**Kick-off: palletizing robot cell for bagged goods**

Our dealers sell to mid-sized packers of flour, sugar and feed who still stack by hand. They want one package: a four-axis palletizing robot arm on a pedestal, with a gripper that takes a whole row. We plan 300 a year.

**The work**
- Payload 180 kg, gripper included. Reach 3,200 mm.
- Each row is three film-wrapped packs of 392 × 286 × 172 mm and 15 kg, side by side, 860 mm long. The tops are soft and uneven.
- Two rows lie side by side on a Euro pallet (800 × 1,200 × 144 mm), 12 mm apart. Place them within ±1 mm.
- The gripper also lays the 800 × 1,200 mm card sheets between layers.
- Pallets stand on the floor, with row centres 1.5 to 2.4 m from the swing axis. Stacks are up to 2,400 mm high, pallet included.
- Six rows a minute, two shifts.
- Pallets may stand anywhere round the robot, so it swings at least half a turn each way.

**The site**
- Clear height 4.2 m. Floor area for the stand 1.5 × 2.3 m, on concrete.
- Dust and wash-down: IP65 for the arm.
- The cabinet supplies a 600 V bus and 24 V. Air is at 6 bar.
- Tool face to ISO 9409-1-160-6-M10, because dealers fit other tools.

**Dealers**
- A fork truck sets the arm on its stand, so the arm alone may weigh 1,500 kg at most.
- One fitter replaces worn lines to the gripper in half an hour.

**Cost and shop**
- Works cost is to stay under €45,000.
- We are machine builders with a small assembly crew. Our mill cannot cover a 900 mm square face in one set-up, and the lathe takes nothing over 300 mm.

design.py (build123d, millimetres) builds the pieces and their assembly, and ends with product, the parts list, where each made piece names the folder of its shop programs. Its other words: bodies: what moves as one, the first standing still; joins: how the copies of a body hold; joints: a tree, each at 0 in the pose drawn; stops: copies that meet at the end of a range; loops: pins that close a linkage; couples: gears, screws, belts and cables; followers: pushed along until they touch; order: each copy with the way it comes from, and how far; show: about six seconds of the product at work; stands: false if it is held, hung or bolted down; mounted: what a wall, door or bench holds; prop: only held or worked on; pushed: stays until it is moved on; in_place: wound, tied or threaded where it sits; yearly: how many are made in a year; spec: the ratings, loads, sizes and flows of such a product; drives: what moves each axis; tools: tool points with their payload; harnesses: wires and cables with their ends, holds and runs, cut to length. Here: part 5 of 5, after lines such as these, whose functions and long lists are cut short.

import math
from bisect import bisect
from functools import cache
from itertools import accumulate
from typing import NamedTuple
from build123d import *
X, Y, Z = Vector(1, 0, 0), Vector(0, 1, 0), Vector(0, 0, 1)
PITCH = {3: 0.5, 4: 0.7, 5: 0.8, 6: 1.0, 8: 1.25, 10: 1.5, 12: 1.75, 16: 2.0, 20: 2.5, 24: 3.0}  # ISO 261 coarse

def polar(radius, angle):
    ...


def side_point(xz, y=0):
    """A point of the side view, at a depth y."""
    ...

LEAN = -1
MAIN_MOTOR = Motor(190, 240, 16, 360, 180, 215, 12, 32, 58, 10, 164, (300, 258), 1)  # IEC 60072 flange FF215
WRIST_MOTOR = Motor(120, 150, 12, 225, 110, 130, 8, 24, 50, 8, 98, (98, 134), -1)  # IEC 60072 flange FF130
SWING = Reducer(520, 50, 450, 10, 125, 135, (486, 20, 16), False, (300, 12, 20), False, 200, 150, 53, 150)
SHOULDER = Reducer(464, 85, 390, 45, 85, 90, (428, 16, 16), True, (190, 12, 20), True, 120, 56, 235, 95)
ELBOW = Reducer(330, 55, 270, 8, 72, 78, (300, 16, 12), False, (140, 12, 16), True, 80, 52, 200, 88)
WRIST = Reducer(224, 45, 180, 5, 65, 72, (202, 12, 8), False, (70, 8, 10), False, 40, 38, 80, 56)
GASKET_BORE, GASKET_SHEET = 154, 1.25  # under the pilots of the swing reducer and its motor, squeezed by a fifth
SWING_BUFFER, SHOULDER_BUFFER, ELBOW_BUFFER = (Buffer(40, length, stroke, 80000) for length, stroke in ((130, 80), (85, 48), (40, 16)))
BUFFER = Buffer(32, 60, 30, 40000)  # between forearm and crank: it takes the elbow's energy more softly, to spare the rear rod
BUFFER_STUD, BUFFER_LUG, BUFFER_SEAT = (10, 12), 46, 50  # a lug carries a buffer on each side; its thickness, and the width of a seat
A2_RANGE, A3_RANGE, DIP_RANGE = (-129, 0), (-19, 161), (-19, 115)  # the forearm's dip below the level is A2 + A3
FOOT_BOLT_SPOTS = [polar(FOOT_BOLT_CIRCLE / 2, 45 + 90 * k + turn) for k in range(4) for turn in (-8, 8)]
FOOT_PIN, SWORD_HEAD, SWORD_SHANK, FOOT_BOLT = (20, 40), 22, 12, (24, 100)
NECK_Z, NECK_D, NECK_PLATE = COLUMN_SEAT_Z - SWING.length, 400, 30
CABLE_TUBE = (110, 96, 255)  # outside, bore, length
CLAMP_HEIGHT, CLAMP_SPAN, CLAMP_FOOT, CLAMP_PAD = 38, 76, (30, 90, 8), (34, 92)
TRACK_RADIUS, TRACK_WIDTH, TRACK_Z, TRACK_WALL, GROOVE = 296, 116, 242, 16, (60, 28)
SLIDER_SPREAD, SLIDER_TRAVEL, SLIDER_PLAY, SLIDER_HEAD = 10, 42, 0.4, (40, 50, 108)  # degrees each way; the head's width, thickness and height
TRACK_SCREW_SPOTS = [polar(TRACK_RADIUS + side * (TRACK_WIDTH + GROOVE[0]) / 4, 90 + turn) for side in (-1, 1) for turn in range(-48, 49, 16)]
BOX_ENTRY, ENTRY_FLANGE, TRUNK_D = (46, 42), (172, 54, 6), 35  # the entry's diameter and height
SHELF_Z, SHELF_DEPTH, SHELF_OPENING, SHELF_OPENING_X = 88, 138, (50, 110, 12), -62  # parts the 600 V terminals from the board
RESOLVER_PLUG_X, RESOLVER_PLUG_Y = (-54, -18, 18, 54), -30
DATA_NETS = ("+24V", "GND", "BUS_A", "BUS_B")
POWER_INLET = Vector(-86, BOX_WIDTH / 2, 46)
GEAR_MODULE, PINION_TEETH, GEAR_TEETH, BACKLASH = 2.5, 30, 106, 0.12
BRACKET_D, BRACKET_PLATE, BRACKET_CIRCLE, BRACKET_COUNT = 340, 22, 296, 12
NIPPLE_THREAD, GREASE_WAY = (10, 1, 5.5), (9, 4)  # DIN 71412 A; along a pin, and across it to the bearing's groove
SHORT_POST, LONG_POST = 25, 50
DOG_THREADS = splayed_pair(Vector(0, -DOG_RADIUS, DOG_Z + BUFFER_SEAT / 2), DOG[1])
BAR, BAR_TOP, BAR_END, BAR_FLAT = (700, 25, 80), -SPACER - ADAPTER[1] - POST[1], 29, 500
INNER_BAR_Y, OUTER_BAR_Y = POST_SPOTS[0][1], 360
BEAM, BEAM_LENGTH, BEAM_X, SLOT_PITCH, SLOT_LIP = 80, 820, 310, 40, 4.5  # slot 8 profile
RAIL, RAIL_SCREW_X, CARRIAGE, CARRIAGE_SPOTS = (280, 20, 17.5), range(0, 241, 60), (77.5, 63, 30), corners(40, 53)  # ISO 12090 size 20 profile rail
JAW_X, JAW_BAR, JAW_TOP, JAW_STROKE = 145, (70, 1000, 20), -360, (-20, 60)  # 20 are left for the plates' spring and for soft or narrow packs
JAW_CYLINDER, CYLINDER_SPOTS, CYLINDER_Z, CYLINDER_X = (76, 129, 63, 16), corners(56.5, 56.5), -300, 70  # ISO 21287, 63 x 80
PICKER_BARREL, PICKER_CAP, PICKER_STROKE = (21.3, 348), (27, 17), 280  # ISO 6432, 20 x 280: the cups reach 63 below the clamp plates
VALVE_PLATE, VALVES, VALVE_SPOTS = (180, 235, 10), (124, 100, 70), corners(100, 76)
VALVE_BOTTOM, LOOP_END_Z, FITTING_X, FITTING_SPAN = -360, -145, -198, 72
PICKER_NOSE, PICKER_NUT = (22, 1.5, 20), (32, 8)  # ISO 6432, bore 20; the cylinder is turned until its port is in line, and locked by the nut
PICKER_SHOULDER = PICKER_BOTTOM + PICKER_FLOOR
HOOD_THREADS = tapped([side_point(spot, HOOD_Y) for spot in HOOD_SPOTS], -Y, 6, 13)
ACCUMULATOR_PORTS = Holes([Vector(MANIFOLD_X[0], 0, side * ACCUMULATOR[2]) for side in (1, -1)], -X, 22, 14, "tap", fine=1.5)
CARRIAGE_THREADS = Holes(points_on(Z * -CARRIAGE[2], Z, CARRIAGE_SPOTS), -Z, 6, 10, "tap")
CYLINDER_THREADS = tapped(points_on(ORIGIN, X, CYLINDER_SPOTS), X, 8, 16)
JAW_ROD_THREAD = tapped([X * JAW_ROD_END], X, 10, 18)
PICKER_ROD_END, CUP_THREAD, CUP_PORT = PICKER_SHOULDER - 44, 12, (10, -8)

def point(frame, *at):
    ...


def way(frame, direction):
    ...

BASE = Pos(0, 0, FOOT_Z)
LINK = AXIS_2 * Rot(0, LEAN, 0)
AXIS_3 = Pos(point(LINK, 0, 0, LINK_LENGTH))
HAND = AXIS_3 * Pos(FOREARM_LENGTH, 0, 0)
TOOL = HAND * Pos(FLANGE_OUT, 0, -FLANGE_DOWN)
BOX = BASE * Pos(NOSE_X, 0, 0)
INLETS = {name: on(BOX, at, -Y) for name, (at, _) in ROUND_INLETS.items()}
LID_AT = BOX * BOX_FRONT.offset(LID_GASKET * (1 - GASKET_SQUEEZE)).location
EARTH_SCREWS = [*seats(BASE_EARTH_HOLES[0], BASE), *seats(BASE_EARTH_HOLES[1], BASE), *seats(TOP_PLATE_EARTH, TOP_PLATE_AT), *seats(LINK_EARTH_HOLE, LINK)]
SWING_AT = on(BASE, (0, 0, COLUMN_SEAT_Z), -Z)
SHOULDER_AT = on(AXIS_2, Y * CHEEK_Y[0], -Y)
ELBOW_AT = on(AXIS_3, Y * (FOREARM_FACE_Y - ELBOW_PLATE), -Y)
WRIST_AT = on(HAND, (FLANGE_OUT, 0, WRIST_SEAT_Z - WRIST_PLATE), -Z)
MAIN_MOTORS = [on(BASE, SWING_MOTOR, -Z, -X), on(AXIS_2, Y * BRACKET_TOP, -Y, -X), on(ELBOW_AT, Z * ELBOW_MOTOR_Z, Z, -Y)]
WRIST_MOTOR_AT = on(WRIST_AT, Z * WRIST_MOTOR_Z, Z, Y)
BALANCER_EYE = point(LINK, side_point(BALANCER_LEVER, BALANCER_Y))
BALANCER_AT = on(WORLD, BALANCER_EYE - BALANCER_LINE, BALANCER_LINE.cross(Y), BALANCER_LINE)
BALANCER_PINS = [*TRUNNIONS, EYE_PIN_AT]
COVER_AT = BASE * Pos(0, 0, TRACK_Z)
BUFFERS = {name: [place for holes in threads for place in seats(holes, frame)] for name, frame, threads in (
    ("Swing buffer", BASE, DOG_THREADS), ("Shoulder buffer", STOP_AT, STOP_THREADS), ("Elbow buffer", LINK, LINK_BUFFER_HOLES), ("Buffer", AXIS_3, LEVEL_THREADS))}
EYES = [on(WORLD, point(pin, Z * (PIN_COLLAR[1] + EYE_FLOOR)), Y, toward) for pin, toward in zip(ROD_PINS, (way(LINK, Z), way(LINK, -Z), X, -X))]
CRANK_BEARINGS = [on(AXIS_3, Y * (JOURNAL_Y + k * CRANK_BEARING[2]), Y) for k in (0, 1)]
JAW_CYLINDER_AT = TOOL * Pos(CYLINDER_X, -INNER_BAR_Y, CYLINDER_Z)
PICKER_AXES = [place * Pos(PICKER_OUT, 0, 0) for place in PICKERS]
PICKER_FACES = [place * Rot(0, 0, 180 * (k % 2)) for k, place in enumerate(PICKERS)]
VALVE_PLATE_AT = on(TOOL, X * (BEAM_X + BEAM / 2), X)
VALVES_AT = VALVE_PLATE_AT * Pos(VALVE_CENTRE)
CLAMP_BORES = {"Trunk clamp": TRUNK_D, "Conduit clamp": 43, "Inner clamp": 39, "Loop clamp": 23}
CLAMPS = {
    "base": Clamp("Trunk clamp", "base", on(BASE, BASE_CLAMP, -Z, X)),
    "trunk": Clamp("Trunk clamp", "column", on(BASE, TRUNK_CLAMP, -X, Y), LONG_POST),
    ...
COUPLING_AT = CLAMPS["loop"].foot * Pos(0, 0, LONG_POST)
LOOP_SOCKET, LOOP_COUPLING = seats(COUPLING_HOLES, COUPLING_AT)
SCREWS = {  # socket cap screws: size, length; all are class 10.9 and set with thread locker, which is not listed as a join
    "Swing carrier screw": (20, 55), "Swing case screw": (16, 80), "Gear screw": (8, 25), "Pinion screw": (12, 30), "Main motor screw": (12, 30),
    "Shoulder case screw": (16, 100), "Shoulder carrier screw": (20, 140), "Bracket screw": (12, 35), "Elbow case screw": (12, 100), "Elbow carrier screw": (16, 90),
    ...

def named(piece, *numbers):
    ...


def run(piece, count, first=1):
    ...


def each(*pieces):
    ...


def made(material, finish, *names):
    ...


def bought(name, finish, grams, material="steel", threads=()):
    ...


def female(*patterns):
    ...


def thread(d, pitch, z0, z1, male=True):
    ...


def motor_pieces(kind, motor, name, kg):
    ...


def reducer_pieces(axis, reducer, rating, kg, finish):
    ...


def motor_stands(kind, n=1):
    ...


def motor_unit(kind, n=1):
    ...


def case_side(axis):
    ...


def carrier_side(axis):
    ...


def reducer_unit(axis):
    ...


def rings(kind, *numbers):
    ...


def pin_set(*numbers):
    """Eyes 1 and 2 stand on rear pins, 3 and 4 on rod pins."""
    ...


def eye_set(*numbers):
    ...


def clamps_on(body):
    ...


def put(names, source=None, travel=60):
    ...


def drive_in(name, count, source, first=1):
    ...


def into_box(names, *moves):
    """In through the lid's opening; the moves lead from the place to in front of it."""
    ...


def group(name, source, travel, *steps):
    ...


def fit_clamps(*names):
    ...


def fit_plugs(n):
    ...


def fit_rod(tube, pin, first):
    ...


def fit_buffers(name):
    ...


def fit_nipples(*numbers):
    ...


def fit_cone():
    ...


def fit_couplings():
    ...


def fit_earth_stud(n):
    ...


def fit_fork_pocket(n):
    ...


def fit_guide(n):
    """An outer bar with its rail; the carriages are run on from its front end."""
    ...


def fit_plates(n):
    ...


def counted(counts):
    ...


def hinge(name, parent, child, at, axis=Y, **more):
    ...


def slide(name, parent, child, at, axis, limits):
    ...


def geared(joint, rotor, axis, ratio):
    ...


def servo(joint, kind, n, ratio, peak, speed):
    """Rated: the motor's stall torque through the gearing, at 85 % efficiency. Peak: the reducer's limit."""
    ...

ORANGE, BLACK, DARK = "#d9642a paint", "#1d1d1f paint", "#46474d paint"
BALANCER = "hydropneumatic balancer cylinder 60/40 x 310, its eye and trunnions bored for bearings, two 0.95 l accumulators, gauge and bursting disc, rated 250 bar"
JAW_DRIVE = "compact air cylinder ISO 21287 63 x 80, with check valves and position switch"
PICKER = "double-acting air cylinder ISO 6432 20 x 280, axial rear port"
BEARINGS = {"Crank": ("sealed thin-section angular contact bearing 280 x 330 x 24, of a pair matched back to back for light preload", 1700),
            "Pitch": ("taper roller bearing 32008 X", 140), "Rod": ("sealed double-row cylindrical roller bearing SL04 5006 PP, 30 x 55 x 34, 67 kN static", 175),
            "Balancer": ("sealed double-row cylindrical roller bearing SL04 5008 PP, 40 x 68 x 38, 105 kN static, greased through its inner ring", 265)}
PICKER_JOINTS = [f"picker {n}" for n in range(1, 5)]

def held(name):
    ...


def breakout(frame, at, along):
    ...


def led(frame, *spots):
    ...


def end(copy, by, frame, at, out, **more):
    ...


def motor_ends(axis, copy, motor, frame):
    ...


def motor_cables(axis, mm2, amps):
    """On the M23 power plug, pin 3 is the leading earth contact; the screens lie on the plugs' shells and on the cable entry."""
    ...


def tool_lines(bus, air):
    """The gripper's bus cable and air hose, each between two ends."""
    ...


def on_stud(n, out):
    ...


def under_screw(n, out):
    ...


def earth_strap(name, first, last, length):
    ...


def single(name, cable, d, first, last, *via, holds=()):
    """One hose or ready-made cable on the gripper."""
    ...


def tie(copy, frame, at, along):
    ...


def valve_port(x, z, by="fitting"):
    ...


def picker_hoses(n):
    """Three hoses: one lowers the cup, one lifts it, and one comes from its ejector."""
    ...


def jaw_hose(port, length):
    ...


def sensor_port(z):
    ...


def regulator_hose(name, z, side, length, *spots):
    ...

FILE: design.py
# The controller stands in a cabinet of its own; its two-channel stop circuit opens the drive contactors and drops the brake supply.
# 600 V DC bus, four servo amplifiers: motor inlet -> 6x2.5 cables -> motors 1 to 3 (11 A each over a cycle), 6x1 cable -> motor 4 (5 A).
# Earth: the motor inlet's PE frame -> box, lid, link arm, and through each motor cable that motor with its casting; straps: box -> base -> pedestal.
# 24 V 8 A brake supply, one output for each brake: motor inlet -> two cores of each motor cable (up to 2 A).
# 24 V 0.5 A logic supply and RS-485: data socket -> resolver board J1; its J2 to J5 excite and read resolvers 1 to 4,
# and read the PT1000 in each motor's winding; the controller warns at 130 C and stops at 145.
# 24 V 1 A tool supply and fieldbus: tool socket -> loop socket on the wrist -> tool loop -> valve terminal, which feeds and reads the sensor box.
# Air at 6 bar: air couplings on box and wrist -> tool loop -> valve terminal's inlet -> regulator, set to 5 bar -> a valve for the jaw, one for the four picker cylinders, one for their ejectors.
ARM_CONDUIT, INNER_CONDUIT, LOOP_CONDUIT = "conduit 32", "conduit 29", "conduit 17"
LOOP_LENGTH = 1390
BUS_COLOURS = ("red", "black", "white", "blue")
CAN_NETS = ("SHIELD", "TOOL_24V", "TOOL_0V", "CAN_H", "CAN_L")  # M12 pins 1 to 5, CiA 303
EARTH_WIRE, EARTHED = "4 mm2 green-yellow flex", ("earth", "lid earth", "link earth")
INLET_PINS = {**{str(k + 1): ((k // 3 - 3.5) * 7, (k % 3 - 1) * 8) for k in range(24)}, **{f"PE{k + 1}": (70 * (k % 2 - 0.5), 8 * (k // 2 - 1.5)) for k in range(8)}}
HARNESSES = [{
    "name": "Cable set",
    "after": "Tool screw-1",

    "ends": {
        "motor inlet": end("Motor inlet-1", "screw", BOX, POWER_INLET - Y * 8, -Y, row=X, amps=25, mm2=4,
                           pins={pin: point(BOX, POWER_INLET + side_point(spot, -8)) for pin, spot in INLET_PINS.items()}),
        "earth": on_stud(1, Y), "lid earth": on_stud(3, Y), "link earth": under_screw(4, Z),
        "tool socket": end("Tool socket-1", "solder", INLETS["tool"], Z * -14, -Z),
        "air coupling": end("Air coupling-1", "fitting", INLETS["air"], Z * -14, -Z),
        **{f"board {axis}": {"board": "Resolver board-1", "ref": f"J{axis + 1}", "keyed": "cut to length and marked"} for axis in range(1, 5)},
        **{name: plug for axis, frame in enumerate(MAIN_MOTORS, 1) for name, plug in motor_ends(axis, f"Main motor housing-{axis}", MAIN_MOTOR, frame).items()},
        **motor_ends(4, "Wrist motor housing-1", WRIST_MOTOR, WRIST_MOTOR_AT),
        "wrist bus": end("Loop socket-1", "M12 5", LOOP_SOCKET, Z * -14, -Z),
        "wrist air": end("Air coupling-2", "fitting", LOOP_COUPLING, Z * -14, -Z),
    },
    "holds": {
        **{name: held(name) for name, clamp in CLAMPS.items() if clamp.kind != "Loop clamp"},
        "box": {"by": "Cable entry-1", **breakout(BOX, (4, 0, BOX_ENTRY[1]), X)},
        "fan": breakout(CLAMPS["trunk"].place, (75, 0, CLAMP_HEIGHT), X),
        "link fan": breakout(CLAMPS["foot"].place, (60, 0, CLAMP_HEIGHT), X),
        "elbow fan": breakout(AXIS_3, (270, 230, -125), -X),
        "wrist fan": breakout(HAND, (310, -223, -42), X),
    },
    "runs": [
        ["motor inlet", 165, "earth"], ["motor inlet", 240, *led(BOX, (-120, 40, 20)), "lid earth"],
        ["link fan", 325, *led(LINK, (45, -185, 95), (85, -140, 40), (75, -110, -50)), "link earth"],
        {"via": ["motor inlet", 210, "box"], "cover": "ties"}, ["air coupling", 220, "box"], ["tool socket", 220, *led(BOX, (-72, -42, SHELF_Z)), "box"],
        *([f"board {axis}", 185, *led(BOX, (-68, -0.55 * x, SHELF_Z)), "box"] for axis, x in enumerate(RESOLVER_PLUG_X, 1)),
        {"via": ["box", 235, "base", 1125, *led(BASE, (-110, 0, 62), (-15, 0, 170), (0, 0, 300), (0, 0, 470), (0, 0, 640), (4, 35, 745)), "trunk", 75, "fan"], "cover": "braid"},
        ["fan", 605, *led(BASE, (-40, 330, 775), (-190, 350, 750), (-280, 220, 735)), "motor 1"],
        ["fan", 555, *led(BASE, (-40, 310, 750), (-180, 320, 705), (-275, 210, 693)), "resolver 1"],
        ["fan", 625, *led(BASE, (25, 350, 690), (90, 450, 545), (200, 472, 540)), "motor 2"],
        ["fan", 550, *led(BASE, (35, 330, 690), (95, 415, 570), (200, 430, 565)), "resolver 2"],
        {"via": ["fan", 915, *led(BASE, (15, 330, 710), (70, 385, 560), (170, 335, 478), (215, 220, 471)), "deck",
                 460, *led(BASE, (212, -170, 490), (262, -215, 600)), "foot",
                 60, "link fan", 1195, *led(LINK, (0, -210, 300), (0, -240, 700), (-15, -262, 1050)), "head",
                 750, *led(AXIS_3, (-25, -265, 50), (45, -250, 150), (160, -185, 140)), "inner arch",
                 605, *led(AXIS_3, (365, -135, 65), (360, -50, 12), (360, 60, 12), (355, 180, -65)), "elbow fan"], "cover": INNER_CONDUIT},
        ["elbow fan", 170, "motor 3"], ["elbow fan", 175, "resolver 3"],
        {"via": ["fan", 1180, *led(BASE, (-5, 345, 710), (40, 440, 530), (250, 410, 436), (420, 250, 432), (440, 100, 432)), "rim",
                 835, *led(BASE, (330, -170, 465), (330, -330, 500), (336, -420, 640), (345, -426, 810)), "low", 852, "high",
                 810, *led(AXIS_3, (-15, -425, -60), (35, -365, 90), (130, -240, 180)), "outer arch",
                 249, "root", 625, *led(AXIS_3, (770, -150, -5), (950, -152, 20)), "beam",
                 590, *led(HAND, (-150, -175, -90), (20, -205, -85)), "wrist", 75, "wrist fan"], "cover": ARM_CONDUIT},
        ["wrist fan", 290, *led(HAND, (430, -150, -40)), "motor 4"], ["wrist fan", 270, *led(HAND, (415, -150, -10)), "resolver 4"],
        ["wrist fan", 355, *led(HAND, (420, -185, 10), (425, -95, 30)), "wrist bus"], ["wrist fan", 420, *led(HAND, (420, -185, 25), (430, -80, 55)), "wrist air"],
    ],
    "wires": [["PE", f"motor inlet.PE{k}", f"{lug}.1", EARTH_WIRE] for k, lug in enumerate(EARTHED, 5)],
    "cables": [
        *(cable for axis in (1, 2, 3) for cable in motor_cables(axis, 2.5, 11)), *motor_cables(4, 1, 5),
        *tool_lines(("tool socket", "wrist bus"), ("air coupling", "wrist air")),
    ],
}, {
    "name": "Tool loop",  # a wear part: it comes off by two plugs, two push-in fittings and two hinged clamps
    "after": "Tool screw-1",
    "ends": {
        "loop bus": end("Loop socket-1", "M12 5", LOOP_SOCKET, Z * 22, Z), "loop air": end("Air coupling-2", "fitting", LOOP_COUPLING, Z * 22, Z),
        "valve bus": end("Valve terminal-1", "M12 5", VALVES_AT, (9, VALVES[1] / 2, CLAMP_HEIGHT), Y), "valve air": valve_port(-9, CLAMP_HEIGHT),
    },
    "holds": {
        "loop": held("loop"), "loop end": held("loop end"),
        "loop fan": breakout(CLAMPS["loop"].place, (-45, 0, CLAMP_HEIGHT), X),
        "valve fan": breakout(VALVE_PLATE_AT, (0, LOOP_END_Z - 45, VALVE_PLATE[2] + CLAMP_HEIGHT), -Y),
    },
    "runs": [
        ["loop bus", 185, *led(COUPLING_AT, (-130, -33, 10)), "loop fan"], ["loop air", 210, *led(COUPLING_AT, (-115, -55, 22)), "loop fan"],
        {"via": ["loop fan", 45, "loop", LOOP_LENGTH, *led(TOOL, (260, -140, 240), (380, -260, 350), (510, -245, 430), (540, -130, 390), (485, -40, 240), (415, 0, 50)),
                 "loop end", 45, "valve fan"], "cover": LOOP_CONDUIT},
        ["valve fan", 32, "valve bus"], ["valve fan", 70, "valve air"],
    ],
    "cables": tool_lines(("loop bus", "valve bus"), ("loop air", "valve air")),
}, {
    "name": "Data lead",
    "after": "Board screw-1",
    "ends": {"socket": end("Data socket-1", "solder", INLETS["data"], Z * -14, -Z), "board": {"board": "Resolver board-1", "ref": "J1"}},
    "runs": [{"via": ["socket", 195, *led(BOX, (-62, -20, 190)), "board"], "cover": "twisted"}],
    "wires": [[net, f"socket.{pin}", f"board.{pin}", f"AWG24 {colour}", 0.4] for pin, (net, colour) in enumerate(zip(DATA_NETS, BUS_COLOURS), 1)],
},
    earth_strap("Base earth strap", on_stud(2, -Z), under_screw(1, Y), 150), earth_strap("Pedestal earth strap", under_screw(2, -Z), under_screw(3, -Y), 130),
    *(picker_hoses(n) for n in range(1, 5)),
    jaw_hose(0, 705), jaw_hose(1, 640),
    single("Jaw switch", "3x0.14 sensor cable", 3, end("Jaw cylinder-1", "lead", JAW_CYLINDER_AT, (-JAW_CYLINDER[1], 30, 0), -X), sensor_port(70), 315, *led(TOOL, (-105, -75, -280), (-185, -25, -170))),
    regulator_hose("Regulator inlet air", 14, 1, 420, (377, 66, -190), (372, 70, -110), (305, 45, -70), (218, 35, -75)),
    regulator_hose("Regulator outlet air", 34, -1, 485, (395, 78, -200), (392, 100, -110), (315, 190, -70), (223, 205, -75)),
    single("Sensor cable", "4x0.25 sensor cable", 4.5, valve_port(-30, 20, "M8 4"), sensor_port(40), 535, *led(TOOL, (379, -62, -150), (355, -75, -100), (240, -85, -135), (120, -88, -165)), "bar",
           295, *led(TOOL, (-100, -70, -170), (-165, -15, -130)), holds={"bar": tie("Inner bar-1", TOOL, (0, BAR[1] / 2 + 3 - INNER_BAR_Y, BAR_TOP - 12), -X)}),
]
product = {
    "name": "Four-axis palletizing robot with row gripper",
    "yearly": 300,
    "pieces": {
        **made("mild steel S235", BLACK, "Floor plate", "Pedestal leg", "Pedestal rail", "Top plate", "Sole plate"),
        **made("ductile iron", ORANGE, "Base", "Column", "Link arm", "Rod bracket", "Crank"),
        **made("aluminium A356", ORANGE, "Wrist housing"),
        **made("aluminium A356", BLACK, "Forearm"),
        **made("steel DC01", DARK, "Base cone"),
        **made("steel DC01", BLACK, "Connector box", "Box shell", "Box shelf", "Box lid", "Balancer hood", "Coupling bracket"),
        **made("mild steel S235", "zinc steel", "Cone stay", "Fork plate", "Fork pocket", "Journal ring", "Crank ring", "Hose hook"),
        **made("structural steel S355", "blackened steel", "Guard tube"),
        **made("case-hardening steel 16MnCr5", "steel", "Centre gear", "Swing pinion"),
        **made("alloy steel 42CrMo4", "blackened steel", "Rod pin", "Rear pin", "Trunnion pin", "Shoulder stop", "Stop slider", "Pitch shaft"),  # bar bought quenched and tempered
        **made("alloy steel 42CrMo4", ORANGE, "Eye pin", "Pitch sleeve"),
        **made("steel C45", "blackened steel", "Keeper", "Tool flange", "Datum post", "Gauge holder", "Rod spacer"),
        **made("wear steel 450 HB", "blackened steel", "Track cover"),
        **made("aluminium 7075-T6", ORANGE, "Elbow motor plate", "Wrist motor plate"),
        **made("aluminium 6061-T6", BLACK, "Rod eye", "Eye cap", "Rear rod", "Upper rod", "Gripper spacer", "Short post", "Long post"),
        **made("aluminium 6061-T6", "aluminium", "Adapter plate", "Frame post", "Inner bar", "Outer bar", "Jaw hanger", "Jaw bar", "Jaw lug", "Jaw post", "Fixed jaw bar",
               "Cylinder angle", "Picker block", "Valve plate"),
        **made("aluminium 6063-T6", "aluminium", "Long beam"),
        **made("aluminium 5052-H32", "#f0f1f4 paint", "Clamp plate"),
        **made("rubber NR", "#2f7048 plastic", "Grip pad"),
        **made("rubber NBR", "black rubber", "Lid gasket"),
        **made("FR4", "green plastic", "Resolver board"),
        **made("steel C45", "blackened steel", "Eye spacer"),
        **motor_pieces("Main", MAIN_MOTOR, "AC servo motor 600 V 5.5 kW, 27 N m, 15 A, with shaft seal, resolver, PT1000 winding sensor and 24 V spring brake of 50 N m", 28),
        **motor_pieces("Wrist", WRIST_MOTOR, "AC servo motor 600 V 2.2 kW, 8 N m, 6 A, with resolver, PT1000 winding sensor and 24 V spring brake of 9 N m", 9),
        **reducer_pieces("Swing", SWING, 4900, 130, DARK),
        **reducer_pieces("Shoulder", SHOULDER, 7000, 110, DARK),
        **reducer_pieces("Elbow", ELBOW, 4600, 36, ORANGE),
        **reducer_pieces("Wrist", WRIST, 780, 16, ORANGE),
        "Balancer cylinder": bought(BALANCER, BLACK, 32000, threads=female(HOOD_THREADS, ACCUMULATOR_PORTS)),
        "Balancer rod": bought(BALANCER, "chrome", 7000),
        "Accumulator": bought(BALANCER, BLACK, 4000, threads=thread(22, 1.5, 0, -12)),
        **{f"{kind} bearing {ring}": bought(name, "steel", grams) for kind, (name, grams) in BEARINGS.items() for ring in ("inner", "outer")},
        "Tube seal": bought("radial shaft seal DIN 3760 110 x 130 x 12", "black rubber", 70, "rubber NBR"),
        "Pitch seal": bought("radial shaft seal with dust lip DIN 3760 AS 50 x 68 x 8", "black rubber", 20, "rubber NBR"),
        **{name: bought(f"crush-tube emergency stop buffer {size.d} x {size.length}, {size.newtons // 1000} kN over {size.stroke} mm, with M10 stud", "blackened steel", grams,
                        threads=thread(BUFFER_STUD[0], PITCH[BUFFER_STUD[0]], 0, -BUFFER_STUD[1]))
           for name, size, grams in (("Swing buffer", SWING_BUFFER, 470), ("Shoulder buffer", SHOULDER_BUFFER, 350), ("Elbow buffer", ELBOW_BUFFER, 230), ("Buffer", BUFFER, 180))},
        "Grease nipple": bought("grease nipple DIN 71412 A M10x1", "zinc steel", 6, threads=thread(*NIPPLE_THREAD[:2], 0, -NIPPLE_THREAD[2])),
        "Resin bed": bought("pourable epoxy chocking resin", "black plastic", 1800, "resin"),
        "Sword pin": bought("hardened flat-sided locating pin DIN 6321 C, 20 x 22", "steel", 45),
        "Oil plug": bought("screw plug DIN 908 M16x1.5 with sealing ring", "zinc steel", 24, threads=thread(16, 1.5, 0, -12)),
        **{name: bought(f"mastering gauge cartridge M8 with sprung pin, 6 mm stroke, for axis {axis}", "zinc steel", 38, threads=thread(8, 1.25, 0, -8))
           for axis, name in enumerate(("Swing gauge", "Shoulder gauge", "Elbow gauge", "Gauge cartridge"), 1)},
        "Drain plug": bought("taper plug DIN 906 M10x1 with thread sealant", "zinc steel", 4, threads=thread(10, 1, 0, -8)),
        **{f"{name} gasket": bought(f"flat gasket {GASKET_BORE} x {d} x {GASKET_SHEET}", "black rubber", grams, "rubber NBR")
           for name, d, grams in (("Base", SWING.pilot_d, 20), ("Motor", MAIN_MOTOR.pilot_d, 10))},
        "Pitch shim": bought("shim ring DIN 988 25 x 35 x 1", "steel", 4),
        **{f"{name} grommet": bought(f"rubber edge guard for a {size} opening", "black rubber", grams, "rubber NBR")
           for name, size, grams in (("Box", "110 x 50", 8), ("Tube", CABLE_TUBE[1], 40))},
        "Sealing cap": bought("ribbed sealing cap 44", "black plastic", 6, "HDPE"),
        **{kind: bought(f"hinged conduit clamp {bore}", "black plastic", 70, "PA6") for kind, bore in CLAMP_BORES.items()},
        "Motor inlet": bought("heavy-duty bulkhead connector IP65, 24 screw contacts, 690 V 25 A, leading PE contact with a frame of eight earth terminals", "aluminium", 320, "aluminium"),
        "Cable entry": bought("split EMC cable entry IP65 with flange seal, for eleven lines, contacts each screen all round", "aluminium", 260, "aluminium"),
        "Data socket": bought("M23 panel socket, 6 pins", "chrome", 60, "brass", thread(25, 1.5, 0, -14)),
        "Tool socket": bought("M12 panel socket, 5 pins", "chrome", 25, "brass", thread(16, 1.5, 0, -14)),
        "Loop socket": bought("M12 bulkhead feed-through, 5 pins, plug to socket", "chrome", 30, "brass", thread(16, 1.5, 0, -14)),
        "Air coupling": bought("bulkhead push-in air coupling for 8 mm hose", "chrome", 30, "brass", thread(16, 1.5, 0, -14)),
        "Data socket nut": bought("lock nut M25x1.5", "chrome", 9, "brass", thread(25, 1.5, 0, 4, False)),
        "Socket nut": bought("lock nut M16x1.5", "chrome", 4, "brass", thread(16, 1.5, 0, 4, False)),
        "Guide rail": bought(f"profile rail size 20, {RAIL[0]} long", "steel", 610),
        "Guide carriage": bought("flange ball carriage size 20 for profile rail, 27 kN static", "steel", 400, threads=female(CARRIAGE_THREADS)),  # pitch and yaw of the peak grip put 5 kN on it
        "Jaw cylinder": bought(JAW_DRIVE, "aluminium", 1000, "aluminium", female(CYLINDER_THREADS)),
        "Jaw piston": bought(JAW_DRIVE, "chrome", 350, threads=female(JAW_ROD_THREAD)),
        "Picker cylinder": bought(PICKER, "aluminium", 280, "aluminium", thread(*PICKER_NOSE[:2], PICKER_SHOULDER, PICKER_SHOULDER - PICKER_NOSE[2])),
        "Picker nut": bought("cylinder nose nut M22x1.5", "zinc steel", 32, threads=thread(*PICKER_NOSE[:2], 0, PICKER_NUT[1], False)),
        "Picker rod": bought(PICKER, "chrome", 150, threads=thread(8, 1.25, PICKER_ROD_END + 20, PICKER_ROD_END)),
        "Suction cup": bought("bellows suction cup 50 on an M8 holder with side vacuum port", "white plastic", 40, "silicone", thread(8, 1.25, CUP_THREAD, 0, False)),
        "Tie mount": bought("self-adhesive cable tie mount 28 x 28", "white plastic", 2, "PA6"),
        "Slot nut": bought("T-slot nut 8, M8", "zinc steel", 10, threads=thread(8, 1.25, -SLOT_LIP, -10.5, False)),
        "Valve terminal": bought("fieldbus valve terminal 24 V 8 W, three valves, four vacuum ejectors, pressure switch", "#e4e6ea paint", 1400, "aluminium"),
        "Regulator": bought("air filter regulator G1/4 with gauge, 0.5 to 8 bar", "#e4e6ea paint", 450, "aluminium"),
        "Sensor box": bought("sensor distributor box 24 V, four M8 ports", "#e4e6ea plastic", 200, "PA6"),
        **{name: {"bought": f"ISO4762 M{size}x{length}"} for name, (size, length) in SCREWS.items()},
        **{f"{name} screw": {"bought": f"ISO4762 M6x{20 + post}"} for name, post in (("Clamp", 0), ("Short post", SHORT_POST), ("Long post", LONG_POST))},
        **{name: {"bought": standard} for name, standard in {
            "Foot bolt": "ISO4017 M24x100", "Foot washer": "ISO7089 M24", "Foot pin": "ISO2338 20x40", "Dowel": "ISO2338 10x24", "Standoff": "STANDOFF M3x10",
            "Cone screw": "ISO7380 M6x10", "Hood screw": "ISO7380 M6x12", "Lid screw": "ISO7380 M5x12", "Lid nut": "CLINCH M5", "Inlet nut": "CLINCH M4",
            "Earth stud": "ISO7380 M5x16", "Earth nut": "ISO4032 M5", "Earth screw": "ISO7380 M6x12", "Holder screw": "ISO7380 M6x16", "Stop dowel": "ISO2338 20x35"}.items()},
        "Pack": {**bought("film-wrapped pack of fifteen 1 kg bags", "#e6dfda plastic", 15000, "card"), "prop": True},
    },
    "bodies": {
        "base": each("Floor plate", "Base"),
        "slider": each("Stop slider"),
        "column": [*each("Column", "Tube seal", "Rod bracket", "Shoulder stop", "Swing gauge", "Motor gasket", "Stop dowel"), *run("Stop screw", 2),
                   *run("Swing buffer", 2), *run("Shoulder buffer", 2), *run("Balancer bearing inner", 2), *run("Grease nipple", 2),
                   *run("Fork plate", 2), *run("Fork pocket", 2), *case_side("Swing"), *case_side("Shoulder"),
                   *motor_stands("Main", 1), *motor_stands("Main", 2), *run("Main motor screw", 8), *run("Swing case screw", 20), *run("Shoulder case screw", 16),
                   *named("Oil plug", 1, 2, 7), "Dowel-5", *run("Fork screw", 8), *run("Bracket screw", BRACKET_COUNT), *run("Trunnion pin", 2),
                   *run("Balancer screw", 8), *pin_set(1), *clamps_on("column")],
        "swing gear": [*each("Swing reducer input", "Centre gear"), *run("Gear screw", 8)],
        "swing rotor": [*each("Main motor rotor", "Swing pinion", "Pinion screw"), "Keeper-5"],
        "shoulder rotor": ["Main motor rotor-2", "Shoulder reducer input-1"],
        "link arm": [*each("Link arm", "Eye pin", "Shoulder gauge", "Elbow gauge"), *carrier_side("Shoulder"), *carrier_side("Elbow"), *run("Shoulder carrier screw", 12), *run("Elbow carrier screw", 12),
                     *named("Dowel", 2, 3), *run("Balancer screw", 4, 9), *run("Elbow buffer", 2), "Balancer bearing inner-3", *run("Eye spacer", 2), "Grease nipple-3", "Earth screw-4", *clamps_on("link arm")],
        "balancer": [*each("Balancer cylinder", "Balancer hood"), *run("Accumulator", 2), *run("Hood screw", 4), *run("Balancer bearing outer", 2)],
        "balancer rod": ["Balancer rod-1", "Balancer bearing outer-3"],
        "forearm": [*each("Forearm", "Elbow motor plate", "Journal ring"), *case_side("Elbow"), *motor_stands("Main", 3), *run("Main motor screw", 4, 9), *run("Elbow case screw", 16),
                    *named("Oil plug", 3, 4), *run("Sealing cap", 2), *run("Crank bearing inner", 2), *run("Pitch bearing outer", 2), *run("Ring screw", 8),
                    *run("Buffer", 2), *run("Pitch seal", 2), "Grease nipple-4", "Drain plug-2", *clamps_on("forearm")],
        "elbow rotor": ["Main motor rotor-3", "Elbow reducer input-1"],
        "crank": [*each("Crank", "Crank ring"), *run("Crank bearing outer", 2), *run("Ring screw", 8, 9), *pin_set(2, 3)],
        "rear rod": ["Rear rod-1", *eye_set(1, 2)],
        "upper rod": ["Upper rod-1", *eye_set(3, 4)],
        "wrist": [*each("Wrist housing", "Pitch shaft", "Pitch shim", "Pitch sleeve", "Pitch screw", "Wrist motor plate"), *run("Pitch flange screw", 4), *run("Pitch bearing inner", 2),
                  *case_side("Wrist"), *motor_stands("Wrist"), *run("Wrist motor screw", 4), *run("Wrist case screw", 12), *named("Oil plug", 5, 6),
                  *each("Gauge holder", "Gauge cartridge", "Coupling bracket", "Loop socket"), "Air coupling-2", *named("Socket nut", 3, 4), *run("Holder screw", 2), *pin_set(4), *clamps_on("wrist")],
        "wrist rotor": each("Wrist motor rotor", "Wrist reducer input"),
        "gripper": [*each("Tool flange", "Gripper spacer", "Adapter plate", "Valve plate", "Valve terminal", "Regulator", "Sensor box"), *carrier_side("Wrist"), *named("Dowel", 4, 6),
                    *counted({
                        "Flange screw": 8, "Tool screw": 6, "Frame post": 4, "Post screw": 4, "Inner bar": 2, "Outer bar": 2, "Long beam": 2, "Bar screw": 16, "Slot nut": 20,
                        "Guide rail": 2, "Rail screw": 10, "Cylinder angle": 1, "Angle screw": 2, "Cylinder screw": 4, "Jaw cylinder": 1, "Picker block": 4, "Picker screw": 16,
                        "Picker cylinder": 4, "Picker nut": 4, "Tie mount": 4, "Hose hook": 2, "Hook screw": 2, "Valve plate screw": 4, "Valve screw": 4, "Fitting screw": 4,
                        "Jaw post": 2, "Fixed jaw bar": 1, "Jaw post screw": 4, "Pack": 3}),
                    *run("Clamp plate", 2, 3), *run("Plate screw", 10, 11), *run("Grip pad", 2, 3), *clamps_on("gripper")],
        "front jaw": counted({"Jaw piston": 1, "Piston screw": 1, "Jaw lug": 1, "Lug screw": 2, "Jaw bar": 1, "Jaw hanger": 2, "Guide carriage": 4, "Carriage screw": 8, "Rod spacer": 1,
                              "Hanger screw": 8, "Clamp plate": 2, "Plate screw": 10, "Grip pad": 2}),
        **{name: [f"Picker rod-{n}", f"Suction cup-{n}"] for n, name in enumerate(PICKER_JOINTS, 1)},
    },
    "joins": [
        *([leg, plate, "weld"] for leg in run("Pedestal leg", 4) for plate in each("Floor plate", "Top plate")),  # MAG seams
        *([f"Pedestal rail-{k + 1}", f"Pedestal leg-{(k - end) % 4 + 1}", "weld"] for k in range(8) for end in (0, 1)),
        *(["Resin bed-1", plate, "glue"] for plate in each("Top plate", "Sole plate")),
        *([f"Fork pocket-{n}", f"Fork plate-{n}", "weld"] for n in (1, 2)),
        *([pin, "Sole plate-1", "press"] for pin in each("Foot pin", "Sword pin")),
        ["Datum post-1", "Base-1", "press"], ["Stop dowel-1", "Column-1", "press"],
        *([f"Balancer bearing outer-{n}", eye, "press"] for n, eye in enumerate(each("Balancer cylinder", "Balancer cylinder", "Balancer rod"), 1)),
        *([part, "Connector box-1", "weld"] for part in each("Box shell", "Box shelf")),  # TIG, sealing seams
        *([insert, "Connector box-1", "press"] for insert in run("Standoff", 6) + run("Inlet nut", 4)), *([insert, "Box shell-1", "press"] for insert in run("Lid nut", 8)),  # self-clinching
        ["Guard tube-1", "Base-1", "glue"],  # retaining compound
        *([f"{name} grommet-1", f"{holder}-1", "glue"] for name, holder in (("Box", "Box shelf"), ("Tube", "Guard tube"))),
        ["Tube seal-1", "Column-1", "press"],
        *([f"Dowel-{n}", f"{holder}-1", "press"] for n, holder in enumerate([*(f"{axis} reducer carrier" for axis in ("Swing", "Shoulder", "Elbow", "Wrist")), "Column", "Tool flange"], 1)),
        *([f"Grip pad-{n}", f"Clamp plate-{n}", "glue"] for n in range(1, 5)),
        *([f"Tie mount-{n}", f"Long beam-{(n + 1) // 2}", "glue"] for n in range(1, 5)),
        *([copy, "Forearm-1", "press"] for copy in run("Sealing cap", 2) + run("Pitch bearing outer", 2) + run("Pitch seal", 2) + run("Crank bearing inner", 2)),
        *([f"Rod eye-{n}", tube, "glue"] for n, tube in enumerate(each("Rear rod", "Rear rod", "Upper rod", "Upper rod"), 1)),  # epoxy, in a length jig
        *([f"Rod bearing outer-{n}", f"Rod eye-{n}", "glue"] for n in range(1, 5)),  # retaining compound
    ],
    "joints": [
        hinge("swing", "base", "column", SWING_AT, Z, range=[-185, 185]),
        hinge("slider", "base", "slider", COVER_AT, Z, range=[-SLIDER_TRAVEL, SLIDER_TRAVEL]),
        # The controller, and behind it the crank's anvils, keep the forearm's dip, A2 + A3, within its range, so A3 folds fully only with the link arm raised; each has its whole range here
        hinge("shoulder", "column", "link arm", SHOULDER_AT, range=[limit + 90 - LEAN for limit in A2_RANGE], after={"elbow": 20}),
        hinge("elbow", "link arm", "forearm", ELBOW_AT, range=[limit - 90 + LEAN for limit in A3_RANGE], after={"shoulder": 90 - LEAN}),
        hinge("pitch", "forearm", "wrist", HAND),
        hinge("flange", "wrist", "gripper", WRIST_AT, Z, range=[-350, 350]),
        hinge("crank", "forearm", "crank", CRANK_BEARINGS[1]),
        hinge("rear rod", "column", "rear rod", EYES[0]),
        hinge("upper rod", "crank", "upper rod", EYES[2]),
        hinge("balancer", "column", "balancer", BALANCER_AT),
        slide("balancer rod", "balancer", "balancer rod", BALANCER_AT, X, (-5, 305)),
        hinge("swing gear", "column", "swing gear", SWING_AT, Z),
        hinge("swing rotor", "column", "swing rotor", MAIN_MOTORS[0], Z),
        hinge("shoulder rotor", "column", "shoulder rotor", MAIN_MOTORS[1]),
        hinge("elbow rotor", "forearm", "elbow rotor", MAIN_MOTORS[2]),
        hinge("wrist rotor", "wrist", "wrist rotor", WRIST_MOTOR_AT, Z),
        slide("front jaw", "gripper", "front jaw", JAW_CYLINDER_AT, X, JAW_STROKE),
        *(slide(name, "gripper", name, at, -Z, (0, PICKER_STROKE)) for name, at in zip(PICKER_JOINTS, PICKER_AXES)),
    ],
    "followers": [{"joint": "slider", "between": ["Stop slider-1", *run("Swing buffer", 2)], "pushed": True}],
    "stops": [
        *({"joint": "slider", "at": end, "between": each("Stop slider", "Base")} for end in (-SLIDER_TRAVEL, SLIDER_TRAVEL)),
        *({"joint": "front jaw", "at": end, "between": each("Jaw piston", "Jaw cylinder")} for end in JAW_STROKE),
        *({"joint": name, "at": end, "between": [f"Picker rod-{n}", f"Picker cylinder-{n}"]} for n, name in enumerate(PICKER_JOINTS, 1) for end in (0, PICKER_STROKE)),
    ],
    "loops": [
        {"between": ["rear rod", "crank"], "at": EYES[1].position, "axis": Y},
        {"between": ["upper rod", "wrist"], "at": EYES[3].position, "axis": Y},
        {"between": ["balancer rod", "link arm"], "at": BALANCER_EYE, "axis": Y},
    ],
    "couples": [
        geared("swing", "swing gear", "Swing", SWING.ratio),
        {"follows": "swing rotor", "drive": "swing gear", "ratio": -GEAR_TEETH / PINION_TEETH, "between": each("Swing pinion", "Centre gear")},
        geared("shoulder", "shoulder rotor", "Shoulder", -SHOULDER.ratio),
        geared("elbow", "elbow rotor", "Elbow", ELBOW.ratio),
        geared("flange", "wrist rotor", "Wrist", -WRIST.ratio),
    ],
    "drives": [
        servo("swing", "Main", 1, SWING.ratio * GEAR_TEETH / PINION_TEETH, 9800, 105),
        servo("shoulder", "Main", 2, SHOULDER.ratio, 15000, 85),
        servo("elbow", "Main", 3, ELBOW.ratio, 9500, 95),
        servo("flange", "Wrist", 1, WRIST.ratio, 1600, 300),
        {"joint": "front jaw", "by": each("Jaw cylinder", "Jaw piston"), "rated": 1400, "peak": 1700, "speed": 250},  # at 5 and 6 bar
        *({"joint": name, "by": [f"Picker cylinder-{n}", f"Picker rod-{n}"], "rated": 130, "peak": 155, "speed": 500} for n, name in enumerate(PICKER_JOINTS, 1)),
    ],
    "tools": [{"on": "Tool flange-1", "at": TOOL.position, "payload_kg": 180}],  # the gripper's 95 kg are part of it
    "order": [
        put("Floor plate-1"), put(run("Pedestal leg", 4), Z), *(put(f"Pedestal rail-{k + 1}", way(Rot(0, 0, 90 * k), -Y), 160) for k in range(8)), put("Top plate-1", Z),
        {"put": ["Resin bed-1"], "in_place": "poured"}, *group("sole plate", Z, 30, put("Sole plate-1"), put(each("Foot pin", "Sword pin"), Z)),
        *group("base", Z, 60, put("Base-1"), put("Drain plug-1", -Z, 12), put("Guard tube-1", Z), put(each("Tube grommet", "Base gasket"), Z),
               put(each("Datum post", "Stop slider"), Z), put("Track cover-1", Z, 90), drive_in("Track screw", len(TRACK_SCREW_SPOTS), Z),
               put(run("Cone stay", 4), Z), drive_in("Stay screw", 8, Z), *fit_clamps("base"),
               *group("column", Z, 260, put(reducer_unit("Swing")), *fit_plugs(1), put("Centre gear-1", Z), drive_in("Gear screw", 8, Z),
                      *group("column casting", Z, 90, put("Column-1"), put("Tube seal-1", -Z, 100)), drive_in("Swing case screw", 20, -Z), *fit_buffers("Swing buffer")),
               put(run("Swing carrier screw", 12), -Z, NECK_Z + 40), *fit_cone()),
        *({"put": [f"Foot {piece}-{n}"], "path": [Z * (FOOT_BOLT[1] + 10), Vector(spot) / 2]} for n, spot in enumerate(FOOT_BOLT_SPOTS, 1) for piece in ("washer", "bolt")),
        put(["Oil plug-7", "Swing gauge-1", "Motor gasket-1"], Z, 35),
        *group("swing motor", Z, 100, put(motor_unit("Main", 1)), put("Swing pinion-1", -Z, 70), put("Keeper-5", -Z), drive_in("Pinion screw", 1, -Z)),
        drive_in("Main motor screw", 4, Z), *fit_clamps("trunk", "deck", "rim"),
        put(reducer_unit("Shoulder"), -Y, 140), drive_in("Shoulder case screw", 16, -Y), *fit_plugs(2),
        put("Stop dowel-1", -Y, 25), put("Shoulder stop-1", -Y, 25), drive_in("Stop screw", 2, -Y), *fit_buffers("Shoulder buffer"),
        put("Link arm-1", -Y, 80), drive_in("Shoulder carrier screw", 12, Y), *fit_buffers("Elbow buffer"), put("Dowel-5", Y, 20), put("Rod bracket-1", Y, 80), drive_in("Bracket screw", BRACKET_COUNT, Y),
        put(motor_unit("Main", 2), Y, 70), drive_in("Main motor screw", 4, Y, 5),
        *group("forearm", Y, 120, put("Forearm-1"), put(run("Sealing cap", 2), Y, 20), put(rings("Pitch", 1), -Y, 30), put(rings("Pitch", 2), Y, 30),
               put("Pitch seal-1", -Y, 12), put("Pitch seal-2", Y, 12), *fit_nipples(4), put("Drain plug-2", Z, 12), put("Elbow motor plate-1", -Y),
               put(reducer_unit("Elbow"), -Y), drive_in("Elbow case screw", 16, -Y), *fit_plugs(3), *fit_buffers("Buffer"),
               *fit_clamps("outer arch", "inner arch", "root", "beam")),
        drive_in("Elbow carrier screw", 12, Y), put(each("Shoulder gauge", "Elbow gauge"), -Y),
        *group("crank", Y, 70, put("Crank-1"), put(rings("Crank", 1), Y), put(rings("Crank", 2), Y), put("Crank ring-1", Y), drive_in("Ring screw", 8, Y, 9)),
        put("Journal ring-1", Y), drive_in("Ring screw", 8, Y), put(motor_unit("Main", 3), Y, 270), drive_in("Main motor screw", 4, Y, 9),
        *group("wrist", X, 130, put("Wrist housing-1"), put("Wrist motor plate-1", -Z), put(reducer_unit("Wrist"), -Z), drive_in("Wrist case screw", 12, -Z), *fit_plugs(4),
               put(motor_unit("Wrist"), Z, 320), drive_in("Wrist motor screw", 4, Z), put("Tool flange-1", -Z), drive_in("Flange screw", 8, -Z), put("Dowel-6", -Z, 20),
               put("Gauge holder-1", -X, 20), put([*run("Holder screw", 2), "Gauge cartridge-1"], -X, 20), *fit_clamps("wrist"), *fit_couplings()),
        put("Pitch shaft-1", Y, 230), drive_in("Pitch flange screw", 4, Y), put("Pitch shim-1", -Y), put("Pitch sleeve-1", -Y), drive_in("Pitch screw", 1, -Y),
        *fit_rod("Rear rod", "Rear pin", 1), *fit_rod("Upper rod", "Rod pin", 3),
        {"group": "balancer", "steps": [put([*each("Balancer cylinder", "Balancer rod"), *run("Accumulator", 2)]), *(put(rings("Balancer", n), way(pin, Z), 50) for n, pin in enumerate(BALANCER_PINS, 1)),
                                        put("Eye spacer-1", -Y, 15), put("Eye spacer-2", Y, 15)]},
        {"put": ["@balancer"], "path": [way(BALANCER_AT, X * -110), Z * 300]},
        put(each("Trunnion pin", "Eye pin"), -Y, 140), put("Trunnion pin-2", Y, 80), drive_in("Balancer screw", 4, -Y), drive_in("Balancer screw", 4, Y, 5), drive_in("Balancer screw", 4, -Y, 9),
        *fit_nipples(1, 2, 3), put("Balancer hood-1", -Y, 120), put(run("Hood screw", 4), -Y, 20),
        *fit_fork_pocket(1), *fit_fork_pocket(2), *fit_clamps("foot", "head", "low", "high"),

        *(put(f"Earth screw-{n}", way(at, Z), 15) for n, at in enumerate(EARTH_SCREWS, 1)),
        *group("connector box", -X, 40, put("Connector box-1"), put(run("Standoff", 6), X, 15), put(run("Inlet nut", 4), -Y, 10), put("Box shelf-1", -X, 170),
               *group("box shell", -X, 170, put("Box shell-1"), put(run("Lid nut", 8), way(LID_AT, -Z), 10)),
               put("Box grommet-1", Z, 10), *fit_earth_stud(1), into_box(["Earth stud-2"], Y * -50), put("Earth nut-3", Y, 20),
               put(each("Data socket", "Tool socket"), -Y), into_box(each("Data socket nut", "Socket nut"), Y * 50), put("Resolver board-1", -X), drive_in("Board screw", 6, -X)),
        into_box(each("Cable entry"), X * -137, Z * 18), drive_in("Box screw", 4, -X),
        *group("gripper", -Z, 40, put(run("Long beam", 2)), put(run("Slot nut", 20), Y, BEAM_LENGTH), put(run("Inner bar", 2), Z), *fit_guide(1), *fit_guide(2), drive_in("Bar screw", 16, Z),
               put(run("Hose hook", 2), -Y), drive_in("Hook screw", 2, Y),
               put("Cylinder angle-1", -Z), drive_in("Angle screw", 2, -Z), put(each("Jaw cylinder", "Jaw piston"), -X), drive_in("Cylinder screw", 4, X),
               put("Rod spacer-1", X, 30), put("Jaw lug-1", -Z), drive_in("Piston screw", 1, X), put(run("Jaw hanger", 2), -Z), drive_in("Carriage screw", 8, -Z),
               put("Jaw bar-1", -Z), drive_in("Hanger screw", 8, -Z), drive_in("Lug screw", 2, -Z), *fit_plates(1),
               put(run("Jaw post", 2), -Z), put("Fixed jaw bar-1", -Z), drive_in("Jaw post screw", 4, -Z), *fit_plates(2),
               *(step for n, face in enumerate(PICKER_FACES, 1) for step in (put(f"Picker block-{n}", way(face, -Y)), drive_in("Picker screw", 4, way(face, -Y), 4 * n - 3),
                                                                            put([f"Picker cylinder-{n}", f"Picker rod-{n}"], Z, 210), put(f"Picker nut-{n}", -Z, 40))),
               put(run("Tie mount", 2), X, 10), put(run("Tie mount", 2, 3), -X, 10), put(run("Suction cup", 4), -Z, 20),
               put("Valve plate-1", X), drive_in("Valve plate screw", 4, X), put("Valve terminal-1", X), drive_in("Valve screw", 4, X), *fit_clamps("loop end"),
               put(each("Regulator", "Sensor box"), Z), drive_in("Fitting screw", 4, Z), put(run("Frame post", 4), Z), put("Adapter plate-1", Z), drive_in("Post screw", 4, Z), put("Gripper spacer-1", Z)),
        drive_in("Tool screw", 6, -Z),
        put("Motor inlet-1", Y), drive_in("Inlet screw", 4, Y), put("Air coupling-1", -Y), into_box(["Socket nut-2"], Y * 50),  # both are connected outside the box
        into_box(["Earth nut-2"], Z * -20), put("Earth nut-4", Y, 20), put("Lid gasket-1", way(LID_AT, Z), 20),
        *group("box lid", way(LID_AT, Z), 40, put("Box lid-1"), *fit_earth_stud(3), put("Earth nut-6", way(LID_AT, -Z), 20)), put(run("Lid screw", 8), way(LID_AT, Z), 15),
        put(run("Pack", 3), -Z, 200),
    ],
    "harnesses": HARNESSES,
    "show": [
        {"move": {"swing": -35, "shoulder": 30, "elbow": -12, "flange": 125}, "seconds": 1.2},
        {"move": {"shoulder": 56, "elbow": 12}, "seconds": 0.9},
        {"move": {"front jaw": 60}, "seconds": 0.4},
        {"move": {name: PICKER_STROKE - 10 for name in PICKER_JOINTS}, "seconds": 0.55},
        {"move": {"front jaw": 0, **{name: 0 for name in PICKER_JOINTS}}, "seconds": 0.55},
        {"move": {"shoulder": 10, "elbow": 5}, "seconds": 0.9},
        {"move": {"swing": 70, "shoulder": -15, "elbow": 45, "flange": -70}, "seconds": 1.4},
        {"move": {"swing": 0, "shoulder": 0, "elbow": 0, "flange": 0}, "seconds": 1.1},
    ],
    "stands": False,
    "mounted": ["Floor plate-1"],  # on eight M20 anchors
    "spec": {
        "grams": (1200 + 780 + 95) * 1000,  # the robot's 1200 kg, with pedestal and gripper as estimated
        "loads": [{"on": copy, "newtons": newtons, "way": along, "at": at} for copy, newtons, along, at in (  # the stops in an overrun, and the rear rod's pins behind the crank's
            ("Stop slider-1", SWING_BUFFER.newtons, -X, point(BASE, 0, TRACK_RADIUS, DOG_THREADS[0].at[0].Z)),
            *((copy, newtons, way(at, -Z), at.position) for copy, newtons, at in (
                ("Column-1", SWING_BUFFER.newtons, BUFFERS["Swing buffer"][0]), ("Shoulder stop-1", SHOULDER_BUFFER.newtons, BUFFERS["Shoulder buffer"][0]),
                ("Link arm-1", ELBOW_BUFFER.newtons, BUFFERS["Elbow buffer"][0]), ("Forearm-1", BUFFER.newtons, BUFFERS["Buffer"][0]))),
            *((f"Rear pin-{n}", 45000, side_point(polar(hand, -A2_RANGE[0])), EYES[n - 1].position) for n, hand in ((1, -1), (2, 1))))],
    },
}
